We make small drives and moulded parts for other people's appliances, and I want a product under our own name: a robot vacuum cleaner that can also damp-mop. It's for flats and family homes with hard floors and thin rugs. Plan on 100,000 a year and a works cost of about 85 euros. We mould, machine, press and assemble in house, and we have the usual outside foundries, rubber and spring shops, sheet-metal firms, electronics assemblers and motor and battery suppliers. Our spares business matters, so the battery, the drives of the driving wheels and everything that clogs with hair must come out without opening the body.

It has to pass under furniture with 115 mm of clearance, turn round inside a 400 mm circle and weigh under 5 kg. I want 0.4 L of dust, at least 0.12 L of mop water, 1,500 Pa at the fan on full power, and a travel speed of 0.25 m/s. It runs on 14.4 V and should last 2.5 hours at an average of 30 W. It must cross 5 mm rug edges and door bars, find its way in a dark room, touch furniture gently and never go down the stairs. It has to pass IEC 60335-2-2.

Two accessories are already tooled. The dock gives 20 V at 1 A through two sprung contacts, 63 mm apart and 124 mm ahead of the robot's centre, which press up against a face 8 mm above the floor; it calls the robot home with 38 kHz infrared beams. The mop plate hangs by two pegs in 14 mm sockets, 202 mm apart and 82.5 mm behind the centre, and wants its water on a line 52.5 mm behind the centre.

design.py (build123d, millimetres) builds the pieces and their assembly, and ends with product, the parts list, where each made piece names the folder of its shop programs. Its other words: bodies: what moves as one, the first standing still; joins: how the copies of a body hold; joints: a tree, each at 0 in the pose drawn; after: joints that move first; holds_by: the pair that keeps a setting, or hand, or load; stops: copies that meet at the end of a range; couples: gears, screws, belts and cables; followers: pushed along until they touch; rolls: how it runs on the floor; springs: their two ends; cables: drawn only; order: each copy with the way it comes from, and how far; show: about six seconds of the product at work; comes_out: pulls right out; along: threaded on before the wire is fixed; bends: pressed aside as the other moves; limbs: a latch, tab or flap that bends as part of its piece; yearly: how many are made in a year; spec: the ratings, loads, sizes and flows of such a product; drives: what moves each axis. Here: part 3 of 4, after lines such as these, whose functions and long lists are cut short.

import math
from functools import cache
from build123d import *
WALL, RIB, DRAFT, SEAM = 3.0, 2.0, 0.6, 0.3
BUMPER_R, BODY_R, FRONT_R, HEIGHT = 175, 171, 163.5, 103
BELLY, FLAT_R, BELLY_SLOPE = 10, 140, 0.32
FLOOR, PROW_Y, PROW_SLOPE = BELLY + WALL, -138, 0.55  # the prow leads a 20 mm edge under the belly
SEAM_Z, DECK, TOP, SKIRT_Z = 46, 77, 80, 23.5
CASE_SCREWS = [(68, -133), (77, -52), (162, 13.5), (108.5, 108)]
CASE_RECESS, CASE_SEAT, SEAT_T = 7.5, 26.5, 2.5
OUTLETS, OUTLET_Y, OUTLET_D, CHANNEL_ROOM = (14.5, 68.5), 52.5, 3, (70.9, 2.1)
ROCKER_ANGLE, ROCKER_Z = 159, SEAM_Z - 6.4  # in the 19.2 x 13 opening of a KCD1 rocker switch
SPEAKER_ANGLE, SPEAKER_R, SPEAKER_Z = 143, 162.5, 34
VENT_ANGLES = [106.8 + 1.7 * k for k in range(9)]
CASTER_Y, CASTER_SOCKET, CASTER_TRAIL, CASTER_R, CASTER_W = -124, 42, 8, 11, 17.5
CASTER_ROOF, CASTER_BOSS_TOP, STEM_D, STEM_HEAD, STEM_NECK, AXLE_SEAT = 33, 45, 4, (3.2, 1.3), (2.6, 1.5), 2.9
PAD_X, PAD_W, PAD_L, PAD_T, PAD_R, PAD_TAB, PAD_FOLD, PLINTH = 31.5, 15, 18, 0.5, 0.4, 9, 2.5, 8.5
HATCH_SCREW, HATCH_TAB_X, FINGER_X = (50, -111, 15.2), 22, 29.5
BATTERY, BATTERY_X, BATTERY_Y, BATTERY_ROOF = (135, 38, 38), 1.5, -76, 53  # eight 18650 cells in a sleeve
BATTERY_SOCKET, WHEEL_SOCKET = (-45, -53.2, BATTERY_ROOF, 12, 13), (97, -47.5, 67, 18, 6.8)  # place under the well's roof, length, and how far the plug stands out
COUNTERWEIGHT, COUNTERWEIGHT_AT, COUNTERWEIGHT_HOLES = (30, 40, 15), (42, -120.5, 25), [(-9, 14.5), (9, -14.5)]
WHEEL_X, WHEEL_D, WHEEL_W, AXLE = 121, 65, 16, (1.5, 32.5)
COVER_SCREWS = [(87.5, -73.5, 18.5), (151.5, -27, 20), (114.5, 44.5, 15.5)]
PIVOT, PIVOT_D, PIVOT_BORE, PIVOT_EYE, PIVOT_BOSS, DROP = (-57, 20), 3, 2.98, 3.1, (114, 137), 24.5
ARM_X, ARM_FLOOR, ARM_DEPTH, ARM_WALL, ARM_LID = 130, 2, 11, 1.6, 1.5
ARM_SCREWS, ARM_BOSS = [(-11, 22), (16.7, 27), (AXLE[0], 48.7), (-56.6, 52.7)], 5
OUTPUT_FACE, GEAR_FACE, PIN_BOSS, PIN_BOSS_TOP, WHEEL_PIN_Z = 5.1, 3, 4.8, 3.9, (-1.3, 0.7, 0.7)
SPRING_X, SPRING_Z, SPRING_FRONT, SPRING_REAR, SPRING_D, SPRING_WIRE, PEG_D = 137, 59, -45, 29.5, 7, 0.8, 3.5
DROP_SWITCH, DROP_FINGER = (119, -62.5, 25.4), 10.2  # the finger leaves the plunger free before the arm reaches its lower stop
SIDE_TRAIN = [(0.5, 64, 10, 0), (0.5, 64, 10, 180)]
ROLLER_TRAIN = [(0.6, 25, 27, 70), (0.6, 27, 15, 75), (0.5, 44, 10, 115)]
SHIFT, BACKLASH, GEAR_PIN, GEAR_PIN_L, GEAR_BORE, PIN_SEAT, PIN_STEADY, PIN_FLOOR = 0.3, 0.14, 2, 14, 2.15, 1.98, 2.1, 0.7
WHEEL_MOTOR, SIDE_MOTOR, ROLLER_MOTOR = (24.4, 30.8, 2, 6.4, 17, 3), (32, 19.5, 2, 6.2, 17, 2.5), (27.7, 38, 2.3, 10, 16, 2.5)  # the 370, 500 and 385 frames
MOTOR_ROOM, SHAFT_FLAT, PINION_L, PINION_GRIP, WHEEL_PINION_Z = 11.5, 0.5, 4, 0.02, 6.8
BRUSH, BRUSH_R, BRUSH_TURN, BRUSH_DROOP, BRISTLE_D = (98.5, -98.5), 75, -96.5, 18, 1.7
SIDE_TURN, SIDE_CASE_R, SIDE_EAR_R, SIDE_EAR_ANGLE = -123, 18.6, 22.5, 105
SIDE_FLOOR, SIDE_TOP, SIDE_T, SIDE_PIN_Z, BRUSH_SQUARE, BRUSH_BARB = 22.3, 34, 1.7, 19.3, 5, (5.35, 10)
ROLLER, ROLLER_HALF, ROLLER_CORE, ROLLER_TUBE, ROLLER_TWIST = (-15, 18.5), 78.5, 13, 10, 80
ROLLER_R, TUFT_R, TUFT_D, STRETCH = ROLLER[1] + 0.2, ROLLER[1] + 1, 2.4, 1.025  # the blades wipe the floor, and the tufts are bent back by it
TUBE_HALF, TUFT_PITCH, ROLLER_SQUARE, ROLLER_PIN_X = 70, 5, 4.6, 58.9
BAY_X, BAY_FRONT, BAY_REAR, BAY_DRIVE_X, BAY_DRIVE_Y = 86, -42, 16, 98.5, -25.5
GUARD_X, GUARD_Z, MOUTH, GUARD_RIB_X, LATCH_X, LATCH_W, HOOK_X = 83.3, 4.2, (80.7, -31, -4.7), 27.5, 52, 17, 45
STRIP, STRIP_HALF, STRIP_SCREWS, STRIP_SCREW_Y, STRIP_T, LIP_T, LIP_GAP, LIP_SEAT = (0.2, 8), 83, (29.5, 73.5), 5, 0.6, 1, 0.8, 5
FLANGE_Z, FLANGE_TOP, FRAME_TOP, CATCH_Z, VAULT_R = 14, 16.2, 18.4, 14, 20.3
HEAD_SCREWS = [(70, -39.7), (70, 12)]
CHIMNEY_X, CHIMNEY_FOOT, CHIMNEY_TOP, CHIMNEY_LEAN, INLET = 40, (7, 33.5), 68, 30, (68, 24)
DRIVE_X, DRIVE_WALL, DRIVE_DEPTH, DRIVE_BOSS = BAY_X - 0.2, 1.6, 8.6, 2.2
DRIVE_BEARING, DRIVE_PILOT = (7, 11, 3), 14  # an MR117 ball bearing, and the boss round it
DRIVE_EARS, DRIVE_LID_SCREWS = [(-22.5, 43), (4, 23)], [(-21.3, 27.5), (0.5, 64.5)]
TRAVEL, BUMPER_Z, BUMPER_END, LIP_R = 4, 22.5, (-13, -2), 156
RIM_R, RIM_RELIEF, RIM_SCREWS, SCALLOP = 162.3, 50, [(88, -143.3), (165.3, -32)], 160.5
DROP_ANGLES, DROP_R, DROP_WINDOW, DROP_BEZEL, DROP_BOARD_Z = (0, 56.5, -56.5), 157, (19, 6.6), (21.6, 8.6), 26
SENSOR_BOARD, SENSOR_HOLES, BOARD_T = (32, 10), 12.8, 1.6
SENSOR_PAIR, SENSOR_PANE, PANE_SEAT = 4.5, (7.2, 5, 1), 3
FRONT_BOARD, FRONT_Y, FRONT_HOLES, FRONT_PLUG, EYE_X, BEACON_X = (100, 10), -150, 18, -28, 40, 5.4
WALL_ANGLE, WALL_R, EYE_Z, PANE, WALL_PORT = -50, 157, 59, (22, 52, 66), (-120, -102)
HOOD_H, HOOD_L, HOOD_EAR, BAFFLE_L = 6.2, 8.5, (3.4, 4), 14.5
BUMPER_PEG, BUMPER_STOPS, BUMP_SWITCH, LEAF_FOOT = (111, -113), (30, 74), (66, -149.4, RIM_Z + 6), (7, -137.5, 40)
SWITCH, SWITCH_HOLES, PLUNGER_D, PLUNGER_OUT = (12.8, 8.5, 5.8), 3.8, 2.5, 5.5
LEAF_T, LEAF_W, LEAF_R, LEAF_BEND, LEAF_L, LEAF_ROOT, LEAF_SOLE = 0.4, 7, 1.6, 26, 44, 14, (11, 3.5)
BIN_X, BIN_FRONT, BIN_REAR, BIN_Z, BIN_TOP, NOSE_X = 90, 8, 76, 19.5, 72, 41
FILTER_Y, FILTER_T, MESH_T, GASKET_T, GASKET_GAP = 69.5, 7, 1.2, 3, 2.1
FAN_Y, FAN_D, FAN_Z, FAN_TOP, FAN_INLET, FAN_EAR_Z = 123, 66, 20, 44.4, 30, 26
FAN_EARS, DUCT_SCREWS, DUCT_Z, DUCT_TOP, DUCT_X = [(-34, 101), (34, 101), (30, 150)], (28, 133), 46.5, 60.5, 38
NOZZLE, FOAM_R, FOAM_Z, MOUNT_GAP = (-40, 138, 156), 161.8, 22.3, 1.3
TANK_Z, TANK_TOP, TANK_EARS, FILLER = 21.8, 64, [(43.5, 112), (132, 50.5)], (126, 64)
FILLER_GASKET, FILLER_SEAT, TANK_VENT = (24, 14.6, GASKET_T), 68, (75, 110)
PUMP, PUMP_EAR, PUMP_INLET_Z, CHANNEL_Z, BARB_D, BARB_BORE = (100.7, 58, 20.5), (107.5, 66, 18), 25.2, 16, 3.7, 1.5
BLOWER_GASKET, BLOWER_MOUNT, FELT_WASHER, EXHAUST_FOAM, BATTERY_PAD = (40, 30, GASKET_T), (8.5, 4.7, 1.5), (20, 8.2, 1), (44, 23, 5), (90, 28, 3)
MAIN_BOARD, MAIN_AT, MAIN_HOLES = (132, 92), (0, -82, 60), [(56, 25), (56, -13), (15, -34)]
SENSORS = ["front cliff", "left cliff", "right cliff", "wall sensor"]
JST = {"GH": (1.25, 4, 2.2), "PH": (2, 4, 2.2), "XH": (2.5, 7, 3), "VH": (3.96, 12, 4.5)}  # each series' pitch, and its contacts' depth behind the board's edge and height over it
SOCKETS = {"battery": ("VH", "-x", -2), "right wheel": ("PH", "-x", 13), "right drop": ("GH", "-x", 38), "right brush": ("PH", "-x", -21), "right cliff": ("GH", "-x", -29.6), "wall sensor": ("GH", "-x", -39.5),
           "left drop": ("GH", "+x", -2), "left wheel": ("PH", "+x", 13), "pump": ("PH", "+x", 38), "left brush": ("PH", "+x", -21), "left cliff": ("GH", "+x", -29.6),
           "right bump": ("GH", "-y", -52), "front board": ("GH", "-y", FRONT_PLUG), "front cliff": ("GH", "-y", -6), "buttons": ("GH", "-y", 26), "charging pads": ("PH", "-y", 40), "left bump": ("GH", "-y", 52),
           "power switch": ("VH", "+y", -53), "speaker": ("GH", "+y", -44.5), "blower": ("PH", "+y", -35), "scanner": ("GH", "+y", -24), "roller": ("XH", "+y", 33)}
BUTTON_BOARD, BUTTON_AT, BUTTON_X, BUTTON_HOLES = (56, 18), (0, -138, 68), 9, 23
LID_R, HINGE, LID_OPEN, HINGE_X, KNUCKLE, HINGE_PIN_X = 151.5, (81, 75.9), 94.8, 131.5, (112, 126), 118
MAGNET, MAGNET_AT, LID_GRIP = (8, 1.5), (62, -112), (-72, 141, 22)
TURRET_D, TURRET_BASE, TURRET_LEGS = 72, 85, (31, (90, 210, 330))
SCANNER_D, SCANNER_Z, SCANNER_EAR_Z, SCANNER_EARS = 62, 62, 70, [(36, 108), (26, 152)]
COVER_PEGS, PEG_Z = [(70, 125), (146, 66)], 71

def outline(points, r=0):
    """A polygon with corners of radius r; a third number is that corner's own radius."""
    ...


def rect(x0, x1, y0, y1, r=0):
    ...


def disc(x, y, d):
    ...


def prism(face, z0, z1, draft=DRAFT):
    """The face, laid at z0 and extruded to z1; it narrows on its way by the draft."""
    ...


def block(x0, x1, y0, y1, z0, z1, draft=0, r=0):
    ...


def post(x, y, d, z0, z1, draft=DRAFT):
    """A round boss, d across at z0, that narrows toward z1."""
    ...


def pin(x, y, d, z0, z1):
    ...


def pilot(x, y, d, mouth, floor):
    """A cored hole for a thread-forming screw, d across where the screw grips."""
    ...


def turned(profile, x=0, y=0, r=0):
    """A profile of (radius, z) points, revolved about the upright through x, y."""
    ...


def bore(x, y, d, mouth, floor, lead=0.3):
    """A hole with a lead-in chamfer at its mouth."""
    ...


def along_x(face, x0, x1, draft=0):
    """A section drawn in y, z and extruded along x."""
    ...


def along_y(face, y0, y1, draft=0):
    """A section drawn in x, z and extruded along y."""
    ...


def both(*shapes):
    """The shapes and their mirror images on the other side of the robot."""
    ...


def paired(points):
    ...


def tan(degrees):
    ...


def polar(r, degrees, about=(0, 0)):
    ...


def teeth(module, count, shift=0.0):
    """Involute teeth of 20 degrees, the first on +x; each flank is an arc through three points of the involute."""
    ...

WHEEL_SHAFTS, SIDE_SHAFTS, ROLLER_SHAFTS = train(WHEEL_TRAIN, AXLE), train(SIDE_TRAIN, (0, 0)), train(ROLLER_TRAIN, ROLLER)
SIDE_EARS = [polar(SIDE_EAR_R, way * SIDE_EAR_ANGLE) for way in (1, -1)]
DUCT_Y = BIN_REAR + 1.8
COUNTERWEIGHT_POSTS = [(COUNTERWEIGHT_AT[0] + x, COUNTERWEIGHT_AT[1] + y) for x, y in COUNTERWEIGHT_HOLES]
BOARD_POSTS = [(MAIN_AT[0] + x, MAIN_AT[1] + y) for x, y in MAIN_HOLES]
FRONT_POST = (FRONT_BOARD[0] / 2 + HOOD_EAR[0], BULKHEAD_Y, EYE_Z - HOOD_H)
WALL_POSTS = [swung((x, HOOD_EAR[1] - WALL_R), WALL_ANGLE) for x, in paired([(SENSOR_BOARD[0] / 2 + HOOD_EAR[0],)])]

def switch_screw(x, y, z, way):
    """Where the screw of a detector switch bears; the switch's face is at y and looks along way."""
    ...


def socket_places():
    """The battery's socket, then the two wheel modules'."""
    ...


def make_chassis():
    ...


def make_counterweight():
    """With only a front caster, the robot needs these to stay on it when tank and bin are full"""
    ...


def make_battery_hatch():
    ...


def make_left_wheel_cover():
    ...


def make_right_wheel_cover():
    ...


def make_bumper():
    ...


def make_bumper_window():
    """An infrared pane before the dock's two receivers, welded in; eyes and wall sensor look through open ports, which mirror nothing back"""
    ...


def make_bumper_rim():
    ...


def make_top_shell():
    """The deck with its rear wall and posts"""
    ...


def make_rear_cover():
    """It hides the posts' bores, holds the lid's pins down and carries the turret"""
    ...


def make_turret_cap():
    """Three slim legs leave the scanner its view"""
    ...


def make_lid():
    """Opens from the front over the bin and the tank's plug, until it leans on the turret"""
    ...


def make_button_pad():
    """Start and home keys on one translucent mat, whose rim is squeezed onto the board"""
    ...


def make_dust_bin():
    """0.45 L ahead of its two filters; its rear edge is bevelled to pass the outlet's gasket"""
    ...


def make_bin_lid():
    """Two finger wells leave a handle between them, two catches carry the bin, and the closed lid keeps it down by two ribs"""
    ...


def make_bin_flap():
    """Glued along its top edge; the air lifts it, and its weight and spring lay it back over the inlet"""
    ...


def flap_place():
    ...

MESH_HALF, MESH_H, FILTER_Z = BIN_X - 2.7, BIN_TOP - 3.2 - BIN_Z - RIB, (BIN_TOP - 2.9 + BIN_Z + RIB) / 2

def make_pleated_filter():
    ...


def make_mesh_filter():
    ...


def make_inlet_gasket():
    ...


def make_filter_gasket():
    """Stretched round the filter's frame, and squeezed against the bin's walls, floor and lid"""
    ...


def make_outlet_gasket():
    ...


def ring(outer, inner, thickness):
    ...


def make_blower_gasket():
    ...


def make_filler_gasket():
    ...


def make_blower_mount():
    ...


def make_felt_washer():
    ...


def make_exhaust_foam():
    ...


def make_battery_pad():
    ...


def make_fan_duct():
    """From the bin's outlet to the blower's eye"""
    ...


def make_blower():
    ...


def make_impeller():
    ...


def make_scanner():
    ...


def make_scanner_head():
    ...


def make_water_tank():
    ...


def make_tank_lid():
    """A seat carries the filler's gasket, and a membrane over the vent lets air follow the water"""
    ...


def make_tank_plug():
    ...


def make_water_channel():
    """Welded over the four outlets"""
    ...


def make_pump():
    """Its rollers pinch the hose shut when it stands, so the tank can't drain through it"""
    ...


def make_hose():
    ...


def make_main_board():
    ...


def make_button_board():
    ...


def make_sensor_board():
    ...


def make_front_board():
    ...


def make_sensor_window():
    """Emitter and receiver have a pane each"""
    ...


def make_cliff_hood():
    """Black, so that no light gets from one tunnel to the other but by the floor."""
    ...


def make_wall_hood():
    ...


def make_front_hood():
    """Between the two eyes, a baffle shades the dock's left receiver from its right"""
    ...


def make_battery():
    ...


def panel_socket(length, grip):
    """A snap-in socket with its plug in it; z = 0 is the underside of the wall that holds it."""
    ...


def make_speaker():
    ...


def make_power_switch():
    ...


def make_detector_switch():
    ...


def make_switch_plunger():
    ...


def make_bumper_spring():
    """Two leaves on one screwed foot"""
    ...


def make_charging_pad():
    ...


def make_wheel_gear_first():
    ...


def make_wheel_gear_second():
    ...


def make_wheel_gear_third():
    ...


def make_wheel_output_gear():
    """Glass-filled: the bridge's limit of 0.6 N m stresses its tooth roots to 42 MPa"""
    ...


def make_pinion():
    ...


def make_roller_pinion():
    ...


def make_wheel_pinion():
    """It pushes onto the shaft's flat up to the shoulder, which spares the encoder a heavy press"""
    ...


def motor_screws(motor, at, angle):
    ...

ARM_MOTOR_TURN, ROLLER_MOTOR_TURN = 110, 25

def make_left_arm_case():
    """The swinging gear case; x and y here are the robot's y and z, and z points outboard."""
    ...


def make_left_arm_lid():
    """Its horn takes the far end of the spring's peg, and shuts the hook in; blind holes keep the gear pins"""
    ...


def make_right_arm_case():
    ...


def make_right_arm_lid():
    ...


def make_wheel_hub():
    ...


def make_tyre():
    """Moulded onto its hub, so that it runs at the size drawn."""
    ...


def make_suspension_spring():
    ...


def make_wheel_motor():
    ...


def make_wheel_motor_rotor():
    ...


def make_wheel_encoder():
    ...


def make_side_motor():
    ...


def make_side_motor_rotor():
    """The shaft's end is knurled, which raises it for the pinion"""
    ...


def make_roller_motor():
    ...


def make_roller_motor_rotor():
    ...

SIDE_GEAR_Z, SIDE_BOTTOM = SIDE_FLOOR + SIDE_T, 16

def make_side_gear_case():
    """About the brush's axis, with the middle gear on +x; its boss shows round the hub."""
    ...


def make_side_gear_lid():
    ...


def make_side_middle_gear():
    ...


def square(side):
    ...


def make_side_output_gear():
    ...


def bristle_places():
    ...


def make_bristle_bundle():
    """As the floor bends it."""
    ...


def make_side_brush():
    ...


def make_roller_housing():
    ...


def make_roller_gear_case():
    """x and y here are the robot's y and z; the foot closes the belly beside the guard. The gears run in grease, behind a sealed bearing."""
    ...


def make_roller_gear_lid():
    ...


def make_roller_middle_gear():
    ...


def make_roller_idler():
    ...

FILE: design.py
def make_roller_output_gear():
    z, end = DRIVE_WALL + 0.15, ROLLER_HALF + 2.4 - DRIVE_X
    with BuildPart() as part:
        extrude(Pos(0, 0, z) * teeth(*ROLLER_TRAIN[0][:2]), 3.1, dir=(0, 0, 1))
        add([turned([(0, end), (3.2, end), (3.42, end + 0.3), (3.52, DRIVE_WALL - 2.7), (3.52, z + 1), (3.1, z + 1), (3, DRIVE_DEPTH - 0.15), (2.2, DRIVE_DEPTH - 0.15), (2.2, DRIVE_DEPTH + 1.2), (1.9, DRIVE_DEPTH + 1.5), (0, DRIVE_DEPTH + 1.5)]),
             prism(square(ROLLER_SQUARE), end, end - 4.1)])
        add([post(0, 0, 2.3, end - 4.1, 0.5), post(0, 0, 1.8, DRIVE_DEPTH + 1.5, 2)], mode=Mode.SUBTRACT)
    return part.part


def herringbone(section):
    """A section that twists from the middle toward both ends."""
    half = Solid.extrude_linear_with_rotation(section, (0, 0, 0), (0, 0, ROLLER_HALF), ROLLER_TWIST)
    return [half, half.mirror(Plane.XY)]


def make_roller_blades():
    """A rubber sleeve with three V blades, slit where the guard's ribs pass."""
    blade = herringbone(rect(ROLLER_CORE / 2 - 0.6, ROLLER_R, -0.6, 0.6))
    with BuildPart() as part:
        Cylinder(ROLLER_CORE / 2, 2 * ROLLER_HALF, rotation=(0, 0, -20))
        add([Rot(0, 0, 120 * k) * half for k in range(3) for half in blade])
        add([pin(0, 0, ROLLER_TUBE / STRETCH, -90, 90), *(turned([(11.8, z - 2), (ROLLER_R + 1, z - 2), (ROLLER_R + 1, z + 2), (11.8, z + 2)]) for z in (GUARD_RIB_X, -GUARD_RIB_X))], mode=Mode.SUBTRACT)
    return part.part


def bristle_row(on_floor):
    """The first row starts 60 degrees before the bottom; those of its tufts that meet the floor trail on it."""
    r = ROLLER_CORE / 2
    back = Face(Wire([Edge.make_three_point_arc(*(polar(r, a) for a in (-16, 0, 16))), Edge.make_line(polar(r, 16), polar(r + 0.8, 16)),
                      Edge.make_three_point_arc(*(polar(r + 0.8, a) for a in (16, 0, -16))), Edge.make_line(polar(r + 0.8, -16), polar(r, -16))]))
    places, root = [z for k in range(-15, 15) if abs(abs(z := TUFT_PITCH * (k + 0.5)) - GUARD_RIB_X) > 1], r + 0.6
    length = TUFT_R - root
    with BuildPart() as part:
        add(herringbone(back))
        for z in places:
            turn = ROLLER_TWIST * abs(z) / ROLLER_HALF
            height = min((ROLLER[1] - polar(root, turn - 60)[0]) / math.hypot(length, TUFT_D / 2), 1)
            clear = math.degrees(math.acos(height) + math.atan2(TUFT_D / 2, length))
            lean = min(60 - turn - clear, 0) if on_floor else 0
            add(Rot(0, 0, turn) * Pos(root, 0) * Rot(0, 0, lean) * along_x(disc(0, z, TUFT_D), 0, length))
    return part.part


def make_bristle_row():
    return bristle_row(False)


def make_bent_bristle_row():
    return bristle_row(True)


def make_roller_tube():
    with BuildPart() as part:
        Cylinder(ROLLER_TUBE / 2, 2 * TUBE_HALF)
        Hole(ROLLER_TUBE / 2 - 1.5)
    return part.part


def roller_end(flange):
    r, spigot = ROLLER_TUBE / 2, ROLLER_TUBE / 2 - 1.53
    return turned([(0, TUBE_HALF - 9), (spigot - 0.4, TUBE_HALF - 9), (spigot - 0.09, TUBE_HALF - 8.6), (spigot, TUBE_HALF), (r - 0.1, TUBE_HALF), (r, ROLLER_HALF),
                   (ROLLER_CORE / 2, ROLLER_HALF), (ROLLER_CORE / 2, ROLLER_HALF + flange), (0, ROLLER_HALF + flange)])


def make_roller_drive_end():
    """Its socket is short and loose, so that the roller tilts out by 6 degrees for cleaning"""
    with BuildPart() as part:
        add(roller_end(1.8))
        add([prism(square(ROLLER_SQUARE + 0.45), ROLLER_HALF + 1.8, ROLLER_HALF - 3), post(0, 0, 3.3, TUBE_HALF - 9, ROLLER_HALF - 4.5)], mode=Mode.SUBTRACT)
    return part.part


def roller_pin():
    return Pos(0, 0, ROLLER_PIN_X) * dowel(3, 24)


def make_roller_idle_end():
    with BuildPart() as part:
        add([roller_end(1.15), pin(0, 0, 4.2, ROLLER_HALF, ROLLER_HALF + 1.4)])
        add(roller_pin(), mode=Mode.SUBTRACT)
    return part.part


def make_bearing_cap():
    """The seat of a 683 ball bearing"""
    with BuildPart() as part:
        add(block(-5.1, 5.1, -4.5, 4.5, 0, 3, r=1))
        add(bore(0, 0, 6.91, 0, 4, 0.2), mode=Mode.SUBTRACT)
    return part.part


GUARD_FRONT, GUARD_REAR, GUARD_EDGE, BARB_Y, HOOK_Y = BAY_FRONT + 0.2, BAY_REAR + 0.15, 11.8, -43.1, 9.1


def catch(section, x, half):
    return (along_x(section, x - 5, x + 5) & block(x - half, x + half, -50, 20, 4, 27, DRAFT)).solid()


def make_roller_guard():
    half, front, _ = MOUTH
    front_bar = outline([(GUARD_FRONT, BELLY), (-33.8, GUARD_Z), (front, GUARD_Z), (front, GUARD_Z + 2.3), (-33, GUARD_Z + 2.3), (-40.3, GUARD_EDGE), (GUARD_FRONT, GUARD_EDGE)])
    rear_bar = outline([(0.2, LIP_SEAT), (8.3, LIP_SEAT), (GUARD_REAR, BELLY), (GUARD_REAR, GUARD_EDGE), (14.6, GUARD_EDGE), (7.6, LIP_SEAT + 2.1), (1.7, LIP_SEAT + 2.1), (0.3, LIP_SEAT + 0.9)])
    cheek = outline([(GUARD_FRONT, BELLY), (-33.8, GUARD_Z), (-6, GUARD_Z), (-4, LIP_SEAT), (8.3, LIP_SEAT), (GUARD_REAR, BELLY), (GUARD_REAR, GUARD_EDGE), (12, FLANGE_Z), (-38, FLANGE_Z), (GUARD_FRONT, GUARD_EDGE)])
    rib = outline([(front - 1, GUARD_Z), (front + 1, 3.2), (-5.5, 3.2), (-0.4, LIP_SEAT + 0.05), (1, LIP_SEAT + 0.05), (1, LIP_SEAT + 1), (-5, 6), (front - 1, 6)])
    step = outline([(-33.7, GUARD_Z + 0.2), (-31.9, GUARD_Z - 0.7), (front, GUARD_Z - 0.7), (front, GUARD_Z + 1), (-33.7, GUARD_Z + 1)])  # bevelled, so that no door bar catches on it
    lean = along_y(outline([(half, 3), (GUARD_X - 0.15, 3), (GUARD_X, BELLY + 1), (GUARD_X, FLANGE_Z), (half + 0.2, FLANGE_Z)]), -50, 20)
    # the latch is a hairpin with a thumb tab; its barb lies near the thumb, and so moves half as far
    latch = outline([(-37.2, 7), (-37.4, 25, 2), (-42, 25, 2), (-42.1, CATCH_Z + 3), (BARB_Y, CATCH_Z + 0.9), (BARB_Y, CATCH_Z + 0.2), (-42.1, CATCH_Z + 0.2), (-42, 9.4), (-41, 9.4), (-40.8, 23.8), (-38.7, 23.8), (-38.5, 7)])
    hook = outline([(10.1, 7), (11.5, 7.5), (11.2, FLANGE_TOP + 2.2), (10.2, FLANGE_TOP + 2.2), (HOOK_Y, FLANGE_TOP + 0.9), (HOOK_Y, FLANGE_TOP + 0.1), (10, FLANGE_TOP + 0.1)])
    with BuildPart() as part:
        add([along_x(front_bar, -DRIVE_X, DRIVE_X) - both(block(GUARD_X - 0.1, 90, -33.6, 0, 0, 20)), along_x(rear_bar, -STRIP_HALF, STRIP_HALF),
             *both((along_x(cheek, 70, 90) & lean).solid(), along_x(rib, GUARD_RIB_X - 1, GUARD_RIB_X + 1), *(along_x(step, a, b) for a, b in ((GUARD_RIB_X - 3.5, GUARD_RIB_X + 3.5), (half - 3, half + 2))),
                   *(s for x in STRIP_SCREWS for s in (post(x, STRIP_SCREW_Y, 3.8, LIP_SEAT + 1, 10.5), pin(x, STRIP_SCREW_Y, 3, LIP_SEAT - LIP_GAP, LIP_SEAT + 1)))),
             block(-half - 1, half + 1, 5.6, 7.2, LIP_SEAT + 1, FLANGE_Z, DRAFT), block(-half - 1, half + 1, -37.6, -35.8, 7.6, FLANGE_Z, DRAFT)])
        # slots free the latches, and two windows let the mould reach the rear hooks
        add(both(block(LATCH_X - LATCH_W / 2, LATCH_X + LATCH_W / 2, -43, -38.4, 0, 20), block(HOOK_X - 4.2, HOOK_X + 4.2, 8.5, 10.1, 0, 13)), mode=Mode.SUBTRACT)
        add(both(catch(latch, LATCH_X, 3.1), catch(hook, HOOK_X, 4.1),
                 prism(outline([(LATCH_X + x, y) for x, y in ((-7.3, -46), (7.3, -46), (7.3, -41), (-7.3, -41))], 1), 9.4, 10.6, 0) - block(LATCH_X - 3.2, LATCH_X + 3.2, -43.4, -42.1, 0, 20)))
        add(both(*(pilot(x, STRIP_SCREW_Y, 1.3, LIP_SEAT - LIP_GAP, 10) for x in STRIP_SCREWS)), mode=Mode.SUBTRACT)
    return part.part


LIP_SECTION = [(STRIP[1], LIP_SEAT - LIP_T), (STRIP[1], LIP_SEAT), (-0.3, LIP_SEAT), (MOUTH[2], 1.2), (MOUTH[2], 0), (0, LIP_SEAT - LIP_T)]


def make_scraper_lip():
    with BuildPart() as part:
        add(along_x(outline(LIP_SECTION), -STRIP_HALF, STRIP_HALF))
        add(both(*(pin(x, STRIP_SCREW_Y, 3.2, 0, 10) for x in STRIP_SCREWS)), mode=Mode.SUBTRACT)
    return part.part


def make_scraper_strip():
    with BuildPart() as part:
        extrude(rect(-STRIP_HALF, STRIP_HALF, *STRIP, 0.5), STRIP_T, dir=(0, 0, 1))
        with Locations(*paired([(x, STRIP_SCREW_Y) for x in STRIP_SCREWS])):
            Hole(1)
    return part.part


FORK_TOP, FORK_ROOF = 26.5, 23.5


def fork_dome(inset):
    r = CASTER_SOCKET / 2 - 1.3 - inset
    return turned([(0, 7.5 + inset), (r - 0.5, 7.5 + inset, 15.5 - inset), (r, FORK_TOP), (0, FORK_TOP)])

def make_caster_fork():
    x, y = CASTER_W / 2 + 0.4, CASTER_TRAIL
    cheek = outline([(-14, 13), (-6, 7, 6), (y + 4, 6.5, 4), (y + 7.5, 14), (y + 7.5, 20), (-14, 20)])
    with BuildPart() as part:
        add(fork_dome(0))
        add(fork_dome(RIB), mode=Mode.SUBTRACT)
        add([(block(-x - RIB, x + RIB, -8.5, 25, 5, FORK_TOP, DRAFT) & fork_dome(0.5)).solid(), post(0, 0, 8, FORK_TOP, CASTER_ROOF - 0.1),
             *both(((along_x(cheek, x - 1, x + 3) & block(x - 0.5, x + 1.9, -20, 20, 20, 5, DRAFT)).solid() - fork_dome(1.5)).solid(),
                   (block(x, 15.7, y - 4.6, y + 4.6, 22, 8, 1, r=2.5) - fork_dome(RIB + 1)).solid())])
        add([block(-x - 0.2, x + 0.2, -6.3, 25, 4, FORK_ROOF, DRAFT), block(-13, 13, y - 2.7, y + 2.7, 4, CASTER_R + 1.7, DRAFT),
             along_x(disc(y, CASTER_R, AXLE_SEAT), -20, 20), bore(0, 0, STEM_D - 0.1, FORK_ROOF, 40)], mode=Mode.SUBTRACT)
    return part.part


def make_caster_roller():
    half = CASTER_W / 2
    with BuildPart() as part:
        with BuildSketch(Plane.XZ):
            with BuildLine():
                Polyline((CASTER_R - 1.5, half), (1.66, half), (1.56, 0), (1.66, -half), (CASTER_R - 1.5, -half))
                ThreePointArc((CASTER_R - 1.5, -half), (CASTER_R, 0), (CASTER_R - 1.5, half))
            make_face()
        revolve(axis=Axis.Z)
        add([turned([(3.4, way * half), (CASTER_R - 3, way * half), (CASTER_R - 3.2, way), (3.6, way)]) for way in (1, -1)], mode=Mode.SUBTRACT)
    return part.part


STEM_GROOVE = CASTER_BOSS_TOP + 0.1 - FORK_ROOF


def make_caster_stem():
    """An O-ring in its neck keeps it in the boss, so that the caster pulls out for cleaning"""
    r, z, (head_r, head_t), (neck, width) = STEM_D / 2, STEM_GROOVE, STEM_HEAD, STEM_NECK
    with BuildPart() as part:
        add(turned([(0, -head_t), (head_r, -head_t, 0.3), (head_r, 0), (r, 0), (r, z), (neck / 2, z), (neck / 2, z + width), (r, z + width), (r, z + 3.2), (r - 0.3, z + 3.5), (0, z + 3.5)]))
    return part.part


# Standard parts
@cache
def screw(d, length, head, high, point):
    """A pan head screw with a cross recess."""
    with BuildPart() as part:
        add(turned([(0, -length), (d / 2 * (0.2 if point > 0.5 else 0.75), -length), (d / 2, point - length), (d / 2, 0), (head / 2, 0), (head / 2, high * 0.55), (head / 3, high), (0, high)]))
        add([Rot(0, 0, a) * block(-head / 4, head / 4, -head / 16, head / 16, high * 0.45, high + 1) for a in (0, 90)], mode=Mode.SUBTRACT)
    return part.part


@cache
def dowel(d, length, edge=None):
    with BuildPart() as part:
        Cylinder(d / 2, length, align=(Align.CENTER, Align.CENTER, Align.MIN))
        chamfer(part.edges().filter_by(GeomType.CIRCLE), edge or d / 10)
    return part.part


def knurled_pin(d, length, start, end):
    with BuildPart() as part:
        add(dowel(d, length))
        add([Rot(0, 0, 45 * k) * block(d / 2 - 0.15, d, -0.12, 0.12, start, end) for k in range(8)], mode=Mode.SUBTRACT)
    return part.part


def o_ring(inner, cord):
    with BuildPart() as part:
        Torus((inner + cord) / 2, cord / 2)
    return part.part

# Places
def axial(side, x, y, z, angle=0, way=1):
    """At x out from the centre on that side, its z pointing outboard (way = -1: inboard) and its x at an angle from +y."""
    return Plane((side * x, y, z), x_dir=(0, *polar(1, angle)), z_dir=(side * way, 0, 0)).location


def upward(x, y, z):
    """A screw that goes in from below."""
    return Pos(x, y, z) * Rot(180, 0, 0)


def radial(angle, r, z):
    """On the rim, its z pointing outward and its y up."""
    return Rot(0, 0, angle) * Plane((r, 0, z), x_dir=(0, 1, 0), z_dir=(1, 0, 0)).location


def side_drive(side):
    return Pos(side * BRUSH[0], BRUSH[1]) * Rot(0, 0, 90 + side * (SIDE_TURN - 90))


def side_brush(side):
    return Pos(side * BRUSH[0], BRUSH[1]) * Rot(0, 0, 90 + side * (BRUSH_TURN - 90))


def side_shaft(side, k, z, flip=0):
    """Shaft k of a side brush's train, turned with the brush."""
    turn = side * (BRUSH_TURN - SIDE_TURN) * math.prod(-s[1] / s[2] for s in SIDE_TRAIN[:k])
    return side_drive(side) * Pos(*SIDE_SHAFTS[k][:2], z) * Rot(0, 0, SIDE_SHAFTS[k][2] + turn) * Rot(flip, 0, 0)


def encoder_place(side):
    """Its six-way socket looks forward, where the leads gain room as the wheel drops."""
    return axial(side, ARM_X - WHEEL_MOTOR[1], *WHEEL_SHAFTS[4][:2], ARM_MOTOR_TURN + 90 + 90 * side)


def switch_places():
    """The two wheel drop switches, then the two bumper switches."""
    return [*(Pos(*at) for at in paired([DROP_SWITCH])), *(Pos(*at) * Rot(0, 0, 180) for at in paired([BUMP_SWITCH]))]


SIDES, PRESSED = (1, -1), PLUNGER_OUT - (PIVOT[0] - 3 - DROP_SWITCH[1]) - 0.07
DROP_PLACES = [Rot(0, 0, a) * Pos(0, -DROP_R) for a in DROP_ANGLES]
WALL_VIEW, FRONT_VIEW = Rot(0, 0, WALL_ANGLE) * Pos(0, -WALL_R, EYE_Z) * Rot(90, 0, 180), Pos(0, FRONT_Y, EYE_Z) * Rot(90, 0, 0)
VIEWS, BEHIND = [*(at * Pos(0, 0, DROP_BOARD_Z) * Rot(180, 0, 0) for at in DROP_PLACES), WALL_VIEW], Rot(180, 0, 0)
SENSOR_PLACES, PAIR_PLACES = [at * BEHIND for at in VIEWS], [*VIEWS, *(FRONT_VIEW * Pos(s * EYE_X, 0) for s in SIDES)]
ROLLER_AT = axial(1, 0, *ROLLER, -90)

if __name__ == "__main__":
    case_screw, trim_screw, long_screw = screw(2.9, 9.5, 5.5, 2.4, 2.3), screw(2.2, 6.5, 4.2, 1.83, 1.76), screw(2.2, 9.5, 4.2, 1.83, 1.76)
    strip_screw, motor_screw, weight_screw, counterweight = screw(1.7, 5, 3.2, 1.4, 1.36), screw(2.5, 5, 5, 2.1, 0.3), screw(2.9, 22, 5.5, 2.4, 2.3), make_counterweight()
    pinion, tyre, hub, sensor_board, window, pad, mount = make_pinion(), make_tyre(), make_wheel_hub(), make_sensor_board(), make_sensor_window(), make_charging_pad(), make_blower_mount()
    wheel_pinion, first, second, third, output = make_wheel_pinion(), make_wheel_gear_first(), make_wheel_gear_second(), make_wheel_gear_third(), make_wheel_output_gear()
    wheel_motor, wheel_rotor, encoder, spring = make_wheel_motor(), make_wheel_motor_rotor(), make_wheel_encoder(), make_suspension_spring()
    side_case, side_lid, side_middle, side_output = make_side_gear_case(), make_side_gear_lid(), make_side_middle_gear(), make_side_output_gear()
    side_motor, side_rotor, brush, felt, bristles = make_side_motor(), make_side_motor_rotor(), make_side_brush(), make_felt_washer(), make_bristle_row()
    switch, plunger, hose, outer_ring, inner_ring = make_detector_switch(), make_switch_plunger(), make_hose(), ring(16, 10.7, 5), ring(10.6, 8, 5)
    magnet, gear_pin, cliff_hood, wheel_motor_screw = dowel(*MAGNET, 0.1), dowel(GEAR_PIN, GEAR_PIN_L), make_cliff_hood(), screw(3, 5, 5.6, 2.4, 0.36)
    lid_top, side_top, mouth = ARM_X + ARM_DEPTH + ARM_LID, SIDE_TOP + SIDE_T, (0, CHIMNEY_FOOT[0] - 10, CHIMNEY_FOOT[1] + 10 / tan(CHIMNEY_LEAN))
    assembly = Compound(children=[
        Pos() * make_chassis(),  # Chassis-1
        Pos() * make_top_shell(),  # Top shell-1
        Pos() * make_rear_cover(),  # Rear cover-1
        Pos() * make_lid(),  # Lid-1
        *[axial(s, HINGE_PIN_X, *HINGE) * knurled_pin(2, 20, 0.5, 7.5) for s in SIDES],  # Hinge pin
        Pos(0, FAN_Y) * make_turret_cap(),  # Turret cap-1
        Pos(0, FAN_Y) * make_scanner(),  # Laser scanner-1
        Pos(0, FAN_Y) * make_scanner_head(),  # Laser scanner head-1
        Pos(*BUTTON_AT[:2]) * make_button_pad(),  # Button pad-1
        Pos(*BUTTON_AT) * make_button_board(),  # Button board-1
        Pos(*MAIN_AT) * make_main_board(),  # Main board-1
        *[at * sensor_board for at in SENSOR_PLACES],  # Sensor board
        *[at * cliff_hood for at in VIEWS[:3]],  # Cliff hood
        WALL_VIEW * make_wall_hood(),  # Wall hood-1
        FRONT_VIEW * make_front_hood(),  # Front hood-1
        FRONT_VIEW * BEHIND * make_front_board(),  # Front board-1
        *[at * Pos(s * SENSOR_PAIR, 0, PANE_SEAT - SENSOR_PANE[2]) * window for at in PAIR_PLACES for s in SIDES],  # Sensor window
        *[Pos(x, y, DECK + 0.05) * magnet for x, y in paired([MAGNET_AT])],  # Lid magnet
        *[Pos(x, y, DECK - 0.05 - MAGNET[1]) * magnet for x, y in paired([MAGNET_AT])],  # Deck magnet
        Pos() * make_bumper(),  # Bumper-1
        Pos() * make_bumper_rim(),  # Bumper rim-1
        Pos() * make_bumper_window(),  # Bumper window-1
        Pos(0, *LEAF_FOOT[1:]) * make_bumper_spring(),  # Bumper spring-1
        *[at * switch for at in switch_places()],  # Detector switch
        *[at * Pos(0, -PRESSED * (k < 2)) * plunger for k, at in enumerate(switch_places())],  # Switch plunger
        Pos(BATTERY_X, BATTERY_Y, FLOOR) * make_battery(),  # Battery-1
        socket_places()[0] * panel_socket(*BATTERY_SOCKET[3:]),  # Battery socket-1
        *[at * panel_socket(*WHEEL_SOCKET[3:]) for at in socket_places()[1:]],  # Wheel socket
        Pos(0, BATTERY_Y, BATTERY_ROOF - 3) * make_battery_pad(),  # Battery pad-1
        *[Pos(s * COUNTERWEIGHT_AT[0], COUNTERWEIGHT_AT[1], COUNTERWEIGHT_AT[2] + (s < 0) * COUNTERWEIGHT[2]) * Rot(0, 90 - 90 * s, 0) * counterweight for s in SIDES],  # Counterweight
        Pos() * make_battery_hatch(),  # Battery hatch-1
        *[Pos(s * PAD_X, CASTER_Y, PLINTH - PAD_T) * pad for s in SIDES],  # Charging pad
        radial(ROCKER_ANGLE, BODY_R - 0.1, ROCKER_Z) * make_power_switch(),  # Power switch-1
        radial(SPEAKER_ANGLE, SPEAKER_R, SPEAKER_Z) * make_speaker(),  # Speaker-1
        Pos(0, CASTER_Y) * make_caster_fork(),  # Caster fork-1
        axial(1, 0, CASTER_Y + CASTER_TRAIL, CASTER_R) * make_caster_roller(),  # Caster roller-1
        axial(1, -15, CASTER_Y + CASTER_TRAIL, CASTER_R) * knurled_pin(3, 30, 27, 29.6),  # Caster axle-1
        Pos(0, CASTER_Y, FORK_ROOF) * make_caster_stem(),  # Caster stem-1
        Pos(0, CASTER_Y, FORK_ROOF + STEM_GROOVE + STEM_NECK[1] - 0.5) * o_ring(2.5, 1),  # Caster keeper ring-1
        Pos() * make_left_wheel_cover(),  # Left wheel cover-1
        Pos() * make_right_wheel_cover(),  # Right wheel cover-1
        axial(1, ARM_X, 0, 0) * make_left_arm_case(),  # Left arm case-1
        axial(1, -ARM_X, 0, 0) * make_right_arm_case(),  # Right arm case-1
        axial(1, ARM_X, 0, 0) * make_left_arm_lid(),  # Left arm lid-1
        axial(1, -ARM_X, 0, 0) * make_right_arm_lid(),  # Right arm lid-1
        *[axial(s, PIVOT_BOSS[0] - 3.5, *PIVOT) * knurled_pin(PIVOT_D, 30, 18, 25) for s in SIDES],  # Pivot pin
        *[axial(s, ARM_X + z, *shaft[:2]) * gear_pin for s in SIDES for shaft, z in zip(WHEEL_SHAFTS[1:4], WHEEL_PIN_Z)],  # Gear pin
        *[axial(s, ARM_X, *WHEEL_SHAFTS[0]) * output for s in SIDES],  # Wheel output gear
        *[axial(s, ARM_X + ARM_DEPTH - 0.35, *WHEEL_SHAFTS[1], -1) * third for s in SIDES],  # Wheel gear third
        *[axial(s, ARM_X + PIN_BOSS_TOP + 0.35, *WHEEL_SHAFTS[2]) * second for s in SIDES],  # Wheel gear second
        *[axial(s, ARM_X + ARM_DEPTH - 0.35, *WHEEL_SHAFTS[3], -1) * first for s in SIDES],  # Wheel gear first
        *[axial(s, ARM_X + WHEEL_PINION_Z, *WHEEL_SHAFTS[4]) * wheel_pinion for s in SIDES],  # Wheel pinion
        *[axial(s, ARM_X, *WHEEL_SHAFTS[4][:2], ARM_MOTOR_TURN) * wheel_motor for s in SIDES],  # Wheel motor
        *[axial(s, ARM_X, *WHEEL_SHAFTS[4]) * wheel_rotor for s in SIDES],  # Wheel motor rotor
        *[encoder_place(s) * encoder for s in SIDES],  # Wheel encoder
        *[axial(s, ARM_X - 5, *AXLE) * outer_ring for s in SIDES],  # Wheel bearing outer ring
        *[axial(s, ARM_X - 5, *AXLE) * inner_ring for s in SIDES],  # Wheel bearing inner ring
        *[axial(s, WHEEL_X, *AXLE) * hub for s in SIDES],  # Wheel hub
        *[axial(s, WHEEL_X, *AXLE) * tyre for s in SIDES],  # Tyre
        *[Pos(s * SPRING_X, SPRING_FRONT + PEG_D / 2, SPRING_Z) * Rot(-90, 0, 0) * spring for s in SIDES],  # Suspension spring
        *[side_drive(s) * side_case for s in SIDES],  # Side gear case
        *[side_drive(s) * side_lid for s in SIDES],  # Side gear lid
        *[side_shaft(s, 0, 0) * side_output for s in SIDES],  # Side output gear
        *[side_shaft(s, 1, SIDE_GEAR_Z + 6.95, 180) * side_middle for s in SIDES],  # Side middle gear
        *[side_shaft(s, 1, SIDE_PIN_Z) * gear_pin for s in SIDES],  # Gear pin
        *[side_shaft(s, 2, side_top - 7.5) * pinion for s in SIDES],  # Pinion
        *[side_drive(s) * Pos(0, 0, side_top) * Rot(180, 0, 90) * side_motor for s in SIDES],  # Side brush motor
        *[side_shaft(s, 2, side_top, 180) * side_rotor for s in SIDES],  # Side brush motor rotor
        *[side_drive(s) * Pos(0, 0, SIDE_BOTTOM - 1) * felt for s in SIDES],  # Felt washer
        *[side_brush(s) * brush for s in SIDES],  # Side brush
        *[side_brush(s) * at * make_bristle_bundle() for s in SIDES for at in bristle_places()],  # Bristle bundle
        Pos() * make_roller_housing(),  # Roller housing-1
        axial(1, DRIVE_X, 0, 0) * make_roller_gear_case(),  # Roller gear case-1
        axial(1, DRIVE_X, 0, 0) * make_roller_gear_lid(),  # Roller gear lid-1
        axial(1, DRIVE_X, *ROLLER_SHAFTS[0]) * make_roller_output_gear(),  # Roller output gear-1
        axial(1, DRIVE_X + DRIVE_WALL + 0.15, *ROLLER_SHAFTS[1]) * make_roller_idler(),  # Roller idler-1
        axial(1, DRIVE_X + DRIVE_DEPTH - 0.38, *ROLLER_SHAFTS[2], -1) * make_roller_middle_gear(),  # Roller middle gear-1
        *[axial(1, DRIVE_X - DRIVE_BOSS + PIN_FLOOR, *shaft[:2]) * dowel(GEAR_PIN, 12) for shaft in ROLLER_SHAFTS[1:3]],  # Roller gear pin
        axial(1, DRIVE_X + 8.4 - PINION_L, *ROLLER_SHAFTS[3]) * make_roller_pinion(),  # Roller pinion-1
        axial(1, DRIVE_X - DRIVE_BOSS, *ROLLER_SHAFTS[3][:2], ROLLER_MOTOR_TURN) * make_roller_motor(),  # Roller motor-1
        axial(1, DRIVE_X - DRIVE_BOSS, *ROLLER_SHAFTS[3]) * make_roller_motor_rotor(),  # Roller motor rotor-1
        axial(1, DRIVE_X + DRIVE_WALL, *ROLLER, 0, -1) * ring(DRIVE_BEARING[1], 9.1, DRIVE_BEARING[2]),  # Drive bearing outer ring-1
        axial(1, DRIVE_X + DRIVE_WALL, *ROLLER, 0, -1) * ring(9, DRIVE_BEARING[0], DRIVE_BEARING[2]),  # Drive bearing inner ring-1
        ROLLER_AT * make_roller_tube(),  # Roller tube-1
        ROLLER_AT * make_roller_blades(),  # Roller blades-1
        ROLLER_AT * Rot(0, 0, -60) * make_bent_bristle_row(),  # Bent bristle row-1
        *[ROLLER_AT * Rot(0, 0, 120 * k - 60) * bristles for k in (1, 2)],  # Bristle row
        ROLLER_AT * make_roller_drive_end(),  # Roller drive end-1
        axial(-1, 0, *ROLLER) * make_roller_idle_end(),  # Roller idle end-1
        axial(-1, ROLLER_PIN_X, *ROLLER) * dowel(3, 24),  # Roller pin-1
        axial(-1, ROLLER_HALF + 1.4, *ROLLER) * make_bearing_cap(),  # Bearing cap-1
        axial(-1, ROLLER_HALF + 1.4, *ROLLER) * ring(7, 4.4, 3),  # Roller bearing outer ring-1
        axial(-1, ROLLER_HALF + 1.4, *ROLLER) * ring(4.3, 3, 3),  # Roller bearing inner ring-1
        Pos() * make_roller_guard(),  # Roller guard-1
        Pos() * make_scraper_lip(),  # Scraper lip-1
        Pos(0, 0, LIP_SEAT - LIP_GAP - STRIP_T) * make_scraper_strip(),  # Scraper strip-1
        Pos(*mouth) * Rot(CHIMNEY_LEAN - 90, 0, 0) * make_inlet_gasket(),  # Inlet gasket-1
        Pos() * make_dust_bin(),  # Dust bin-1
        Pos() * make_bin_lid(),  # Bin lid-1
        flap_place() * make_bin_flap(),  # Bin flap-1
        Pos(0, FILTER_Y - FILTER_T, FILTER_Z) * make_pleated_filter(),  # Pleated filter-1
        Pos(0, FILTER_Y, FILTER_Z) * Rot(90, 0, 0) * make_filter_gasket(),  # Filter gasket-1
        Pos(0, FILTER_Y - FILTER_T - MESH_T, BIN_Z + RIB) * make_mesh_filter(),  # Mesh filter-1
        Pos(0, DUCT_Y, (DUCT_Z + DUCT_TOP) / 2) * Rot(90, 0, 0) * make_outlet_gasket(),  # Outlet gasket-1
        Pos() * make_fan_duct(),  # Fan duct-1
        Pos(0, FAN_Y, DUCT_Z - BLOWER_GASKET[2]) * make_blower_gasket(),  # Blower gasket-1
        Pos(0, FAN_Y) * make_blower(),  # Blower-1
        Pos(0, FAN_Y) * make_impeller(),  # Blower impeller-1
        *[Pos(x, y, z) * mount for z in (FAN_EAR_Z - MOUNT_GAP, FAN_EAR_Z + 2 + MOUNT_GAP - BLOWER_MOUNT[2]) for x, y in FAN_EARS],  # Blower mount
        *[Pos(x, y, FAN_EAR_Z + 2 + MOUNT_GAP) * ring(7, 3.2, 0.5) for x, y in FAN_EARS],  # Blower washer
        radial(VENT_ANGLES[4], FOAM_R, FOAM_Z + EXHAUST_FOAM[1] / 2) * make_exhaust_foam(),  # Exhaust foam-1
        Pos() * make_water_tank(),  # Water tank-1
        Pos() * make_tank_lid(),  # Tank lid-1
        Pos(*FILLER, DECK - 3) * make_tank_plug(),  # Tank plug-1
        Pos(*FILLER, FILLER_SEAT) * make_filler_gasket(),  # Filler gasket-1
        Pos(*TANK_VENT, TANK_TOP + RIB) * dowel(8, 0.3, 0.05),  # Vent membrane-1
        Pos() * make_pump(),  # Water pump-1
        Pos() * make_water_channel(),  # Water channel-1
        Pos(PUMP[0], PUMP[1] + 5, PUMP_INLET_Z) * Rot(-90, 0, 0) * hose,  # Hose-1
        axial(1, OUTLETS[1] + 4.6, OUTLET_Y, CHANNEL_Z) * hose,  # Hose-2
        *[upward(x, y, CASE_SEAT - SEAT_T) * case_screw for x, y in paired(CASE_SCREWS)],  # Case screw
        *[upward(x, y, z - SEAT_T) * case_screw for x, y, z in paired(COVER_SCREWS)],  # Wheel cover screw
        *[Pos(x, y, COUNTERWEIGHT_AT[2] + COUNTERWEIGHT[2]) * weight_screw for x, y in paired(COUNTERWEIGHT_POSTS)],  # Counterweight screw
        *[upward(x, y, z - SEAT_T) * case_screw for x, y, z in paired([HATCH_SCREW])],  # Hatch screw
        *[axial(s, WHEEL_X - 3.2, *AXLE, 0, -1) * case_screw for s in SIDES],  # Hub screw
        *[Pos(x, y, FAN_EAR_Z + 2.5 + MOUNT_GAP) * trim_screw for x, y in FAN_EARS],  # Blower screw
        *[axial(s, lid_top, *at) * trim_screw for s in SIDES for at in ARM_SCREWS],  # Arm screw
        *[axial(s, ARM_X + ARM_FLOOR, *at) * wheel_motor_screw for s in SIDES for at in motor_screws(WHEEL_MOTOR, WHEEL_SHAFTS[4], ARM_MOTOR_TURN)],  # Wheel motor screw
        *[side_drive(s) * upward(*at, SIDE_TOP) * motor_screw for s in SIDES for at in motor_screws(SIDE_MOTOR, (0, 0), 90)],  # Motor screw
        *[axial(1, DRIVE_X + DRIVE_WALL - DRIVE_BOSS, *at) * motor_screw for at in motor_screws(ROLLER_MOTOR, ROLLER_SHAFTS[3], ROLLER_MOTOR_TURN)],  # Motor screw
        *[side_drive(s) * Pos(*at, side_top) * long_screw for s in SIDES for at in SIDE_EARS],  # Side drive screw
        *[Pos(*at) * screw(2.2, 13, 4.2, 1.83, 1.76) for at in paired([switch_screw(*DROP_SWITCH, 1)]) + paired([switch_screw(*BUMP_SWITCH, -1)])],  # Switch screw
        *[axial(1, DRIVE_X + DRIVE_WALL, *at) * trim_screw for at in DRIVE_EARS],  # Roller drive screw
        *[axial(1, DRIVE_X + DRIVE_DEPTH + DRIVE_WALL, *at) * trim_screw for at in DRIVE_LID_SCREWS],  # Roller drive screw
        *[upward(x, y, FLANGE_Z) * trim_screw for x, y in paired(HEAD_SCREWS)],  # Roller head screw
        *[upward(x, y, LIP_SEAT - LIP_GAP - STRIP_T) * strip_screw for x, y in paired([(x, STRIP_SCREW_Y) for x in STRIP_SCREWS])],  # Strip screw
        *[upward(x, y, BUMPER_Z - 2) * trim_screw for x, y in paired(RIM_SCREWS)],  # Rim screw
        *[Pos(x, y, z + LEAF_T) * trim_screw for x, y, z in paired([LEAF_FOOT])],  # Spring screw
        *[at * Pos(s * SENSOR_HOLES, 0, BOARD_T) * trim_screw for at in SENSOR_PLACES for s in SIDES],  # Sensor screw
        *[FRONT_VIEW * BEHIND * Pos(s * FRONT_HOLES, 0, BOARD_T) * trim_screw for s in SIDES],  # Sensor screw
        *[Pos(x, y, z + RIB) * trim_screw for x, y, z in paired([FRONT_POST])],  # Hood screw
        *[upward(x, y, EYE_Z + HOOD_H - RIB) * trim_screw for x, y in WALL_POSTS],  # Hood screw
        *[Pos(x, y, MAIN_AT[2] + BOARD_T) * trim_screw for x, y in paired(BOARD_POSTS)],  # Board screw
        *[upward(s * BUTTON_HOLES, *BUTTON_AT[1:]) * trim_screw for s in SIDES],  # Button screw
        *[upward(x, y, SCANNER_EAR_Z - 2) * trim_screw for x, y in paired(SCANNER_EARS)],  # Scanner screw
        *[upward(*polar(TURRET_LEGS[0], a, (0, FAN_Y)), TURRET_BASE - RIB) * trim_screw for a in TURRET_LEGS[1]],  # Turret screw
        *[upward(x, y, PEG_Z - RIB) * trim_screw for x, y in paired(COVER_PEGS)],  # Rear cover screw
        *[Pos(x, y, DUCT_Z + 1.6) * trim_screw for x, y in paired([DUCT_SCREWS])],  # Duct screw
        *[Pos(x, y, TANK_Z + RIB) * trim_screw for x, y in TANK_EARS],  # Tank screw
        Pos(*PUMP_EAR[:2], PUMP_EAR[2] + 2) * trim_screw,  # Pump screw-1
    ])


UP, DOWN, X, Y = [0, 0, 1], [0, 0, -1], [1, 0, 0], [0, 1, 0]
BODY, BLACK, WHITE = "#303030 plastic", "#181818 plastic", "white plastic"
STEEL = {"material": "stainless steel 304", "finish": "stainless steel"}
HANDS = [(1, "left", 1), (-1, "right", 2)]


def copies(name, *numbers):
    return [f"{name}-{n}" for n in numbers or [1]]


def batch(name, count, lot=1):
    """The copies of one lot, where each lot has count of them."""
    return copies(name, *range(count * (lot - 1) + 1, count * lot + 1))


def made(material, finish, *names, **more):
    return {name: {"folder": name.lower().replace(" ", "_"), "material": material, "finish": finish, **more} for name in names}


def bought(what, *names, **more):
    return {name: {"bought": what, **more} for name in names}


def motor(what, name, sizes, can, rotor):
    holes = [{"male": False, "d": sizes[5], "pitch": {2.5: 0.45, 3: 0.5}[sizes[5]], "from": [x, 0, 0], "to": [x, 0, -4]} for x in (sizes[4] / 2, -sizes[4] / 2)]
    return {**bought(what, name, material="steel", finish="zinc steel", grams=can, threads=holes), **bought(what, f"{name} rotor", material="steel", finish="copper", grams=rotor)}


def hinge(name, on, at, axis, **more):
    return {"name": name, "type": "hinge", "on": on, "moves": name, "at": [round(v, 3) for v in at], "axis": axis, **more}


def put(names, way=None, travel=40, **more):
    return {"put": [names] if isinstance(names, str) else names, **({"from": way, "travel": travel} if way else {}), **more}


def meshes(stages, joints, gears):
    return [{"follows": joints[k + 1], "drive": joints[k], "ratio": -s[1] / s[2], "between": [gears[k + 1], gears[k]]} for k, s in enumerate(stages)]


def wheel_shafts(hand):
    return [f"{hand} wheel", f"{hand} third gear", f"{hand} second gear", f"{hand} first gear", f"{hand} wheel rotor"]


def wheel_gears(n):
    return [f"Wheel output gear-{n}", f"Wheel gear third-{n}", f"Wheel gear second-{n}", f"Wheel gear first-{n}", f"Wheel pinion-{n}"]


def brush_shafts(hand):
    return [f"{hand} brush", f"{hand} brush gear", f"{hand} brush rotor"]


def brush_gears(n):
    return [f"Side output gear-{n}", f"Side middle gear-{n}", f"Pinion-{n}"]


ROLLER_JOINTS, ROLLER_GEARS = ["roller", "roller idler", "roller gear", "roller rotor"], ["Roller output gear-1", "Roller idler-1", "Roller middle gear-1", "Roller pinion-1"]
BRISTLE_ROWS = ["Bent bristle row-1", *batch("Bristle row", 2)]
HOODS = [*batch("Cliff hood", 3), "Wall hood-1", "Front hood-1", "Front hood-1"]
SWITCHES = ["left drop switch", "right drop switch", "left bump switch", "right bump switch"]

def side_bodies(hand, n):
    case, lid = f"{hand.title()} arm case-1", f"{hand.title()} arm lid-1"
    return {f"{hand} arm": [case, lid, f"Wheel motor-{n}", f"Wheel encoder-{n}", f"Wheel bearing outer ring-{n}", f"Pivot pin-{n}", *batch("Gear pin", 3, n), *batch("Arm screw", 4, n), *batch("Wheel motor screw", 2, n)],
            **{body: [gear] for body, gear in zip(wheel_shafts(hand) + brush_shafts(hand), wheel_gears(n) + brush_gears(n))},
            f"{hand} wheel": [f"Wheel output gear-{n}", f"Wheel bearing inner ring-{n}", f"Wheel hub-{n}", f"Tyre-{n}", f"Hub screw-{n}"],
            f"{hand} wheel rotor": [f"Wheel motor rotor-{n}", f"Wheel pinion-{n}"],
            f"{hand} brush": [f"Side output gear-{n}", f"Side brush-{n}", *batch("Bristle bundle", 3, n)],
            f"{hand} brush rotor": [f"Side brush motor rotor-{n}", f"Pinion-{n}"]}


def side_joints(side, hand):
    return [hinge(f"{hand} arm", "frame", (side * ARM_X, *PIVOT), [-1, 0, 0], range=[0, DROP], lifted=True),
            *(hinge(name, f"{hand} arm", (side * (ARM_X + 4), *shaft[:2]), X) for name, shaft in zip(wheel_shafts(hand), WHEEL_SHAFTS)),
            *(hinge(name, "frame", tuple(side_shaft(side, k, SIDE_GEAR_Z).position), [0, 0, -side]) for k, name in enumerate(brush_shafts(hand)))]


def side_joins(hand, n):
    case = f"{hand.title()} arm case-1"
    return [*([p, case, "press"] for p in batch("Gear pin", 3, n)), [f"Wheel bearing outer ring-{n}", case, "press"], [f"Pivot pin-{n}", case, "press"],
            [f"Wheel pinion-{n}", f"Wheel motor rotor-{n}", "press"], [f"Pinion-{n}", f"Side brush motor rotor-{n}", "press"], [f"Tyre-{n}", f"Wheel hub-{n}", "overmould"],
            [f"Gear pin-{n + 6}", f"Side gear case-{n}", "press"], [f"Felt washer-{n}", f"Side gear case-{n}", "glue"], [f"Side brush-{n}", f"Side output gear-{n}", "snap"],
            *([f"Side brush-{n}", b, "overmould"] for b in batch("Bristle bundle", 3, n)), [f"Charging pad-{n}", "Chassis-1", "stake"], [f"Hinge pin-{n}", "Lid-1", "press"],
            [f"Lid magnet-{n}", "Lid-1", "glue"], [f"Deck magnet-{n}", "Top shell-1", "glue"]]


def wheel_module(side, hand, n):
    out, inward, gears = [side, 0, 0], [-side, 0, 0], wheel_gears(n)
    return [{"group": f"{hand} motor", "steps": [put([f"Wheel motor-{n}", f"Wheel motor rotor-{n}", f"Wheel encoder-{n}"]), put(gears[4], out, 10)]},
            {"group": f"{hand} tyre", "steps": [put(f"Wheel hub-{n}"), put(f"Tyre-{n}", out, 25)]},
            {"group": f"{hand} gearbox", "steps": [
                put(f"{hand.title()} arm case-1"), put([f"Wheel bearing outer ring-{n}", f"Wheel bearing inner ring-{n}"], inward, 20), put(batch("Gear pin", 3, n), out, 20),
                put(f"@{hand} motor", inward, 30), put(batch("Wheel motor screw", 2, n), out, 20), *(put(gears[k], out, 30) for k in (0, 2, 1, 3)),
                put(f"{hand.title()} arm lid-1", out, 10), put(batch("Arm screw", 4, n), out, 15), put(f"@{hand} tyre", inward, 50), put(f"Hub screw-{n}", inward, 40)]},
            {"group": f"{hand} wheel module", "steps": [
                put(f"{hand.title()} wheel cover-1"), put([f"Detector switch-{n}", f"Switch plunger-{n}"], UP, 50), put(f"Switch screw-{n}", UP, 50), put(f"@{hand} gearbox", path=[[0, 1.3, 0], [0, 0, 70]]),
                put(f"Pivot pin-{n}", out, 50), put(f"Suspension spring-{n}", UP, 20)]}]


def brush_unit(hand, n):
    return [{"group": f"{hand} brush drive", "steps": [put([f"Side brush motor-{n}", f"Side brush motor rotor-{n}"]), put(f"Pinion-{n}", DOWN, 10), put(f"Side gear lid-{n}", DOWN, 15), put(batch("Motor screw", 2, n), DOWN, 15)]},
            {"group": f"{hand} brush unit", "steps": [
                put(f"Side gear case-{n}"), put(f"Felt washer-{n}", DOWN, 10), put(f"Gear pin-{n + 6}", UP, 20), put(f"Side output gear-{n}", UP, 30), put(f"Side middle gear-{n}", UP, 20), put(f"@{hand} brush drive", UP, 15)]},
            {"group": f"{hand} bristles", "steps": [put(f"Side brush-{n}"), *(put(b, list((side_brush(3 - 2 * n) * at).x_axis.direction), 20) for b, at in zip(batch("Bristle bundle", 3, n), bristle_places()))]}]


def cable(d, colour, points, arm=None):
    """Its last two points ride on the arm, if one is named."""
    at = [Vector(p) for p in points]
    ways = [(b - a).normalized() for a, b in zip([at[0], *at], [*at[1:], at[-1]])]
    through = [[arm if arm and k >= len(at) - 2 else "frame", [round(v, 1) for v in p], [round(v, 2) for v in way]] for k, (p, way) in enumerate(zip(at, ways))]
    return {"d": d, "finish": f"{colour} plastic", "through": through}


def plug(name, count):
    """The contacts of a socket on the main board from pin 1 on, each after a point just outside it."""
    series, edge, along = SOCKETS[name]
    way, k, (pitch, deep, high) = int(edge[0] + "1"), "xy".index(edge[1]), JST[series]
    step = pitch if edge in ("-y", "+x") else -pitch
    return [[Vector(MAIN_AT) + (*(way * (MAIN_BOARD[k] / 2 + out), along + step * (n - (count - 1) / 2))[::1 - 2 * k], BOARD_T + high) for out in (2.5, -deep)] for n in range(count)]


def terminals(place, count, pitch, y, z, reach):
    """A row of tags or contacts along a part's x, each after the point that its lead comes from."""
    return [[(place * Pos(pitch * (k - (count - 1) / 2), y, z + out)).position for out in (reach, 0)] for k in range(count)]


def leads(start, d, route, ends, arm=None, colours=None):
    """One lead for each terminal, side by side along the route; start is a socket of the main board, or other terminals. Red is on pin 1, black on the return."""
    count, pitch = len(ends), 1.15 * d
    starts = plug(start, count) if isinstance(start, str) else start
    at = [(starts[0][0] + starts[-1][0]) / 2, *map(Vector, route), (ends[0][0] + ends[-1][0]) / 2]
    across = [(starts[-1][0] - starts[0][0]).normalized()]
    for a, b in zip(at, at[2:]):
        way = (b - a).normalized()
        across.append((across[-1] - way * way.dot(across[-1])).normalized())
    colours, ends = colours or ["red", "yellow", "white", "blue", "green", "grey"][:count - 1] + ["black"], sorted(ends, key=lambda end: end[0].dot(across[-1]))
    return [cable(d, colours[k], [*starts[k][::-1], *(p + n * (pitch * (k - (count - 1) / 2)) for p, n in zip(at[1:], across[1:])), *ends[k]], arm) for k in range(count)]


def socket_ends(socket, side, aside, count, pitch, way):
    """A panel socket's terminals above its roof, which look along x by way, and those of its plug below."""
    x, y, z = side * socket[0], socket[1] + aside, socket[2]
    return terminals(axial(way, way * x + 3, y, z + WALL + 1.4), count, pitch, 0, 0, 3), terminals(Pos(x, y, z) * Rot(0, 0, 90), count, pitch, -1.5 * way, -socket[4], -2)


def sensor_leads(name, route):
    return leads(name, 0.9, route, terminals(SENSOR_PLACES[SENSORS.index(name)], 4, 1.25, 0, BOARD_T + 4, 3))
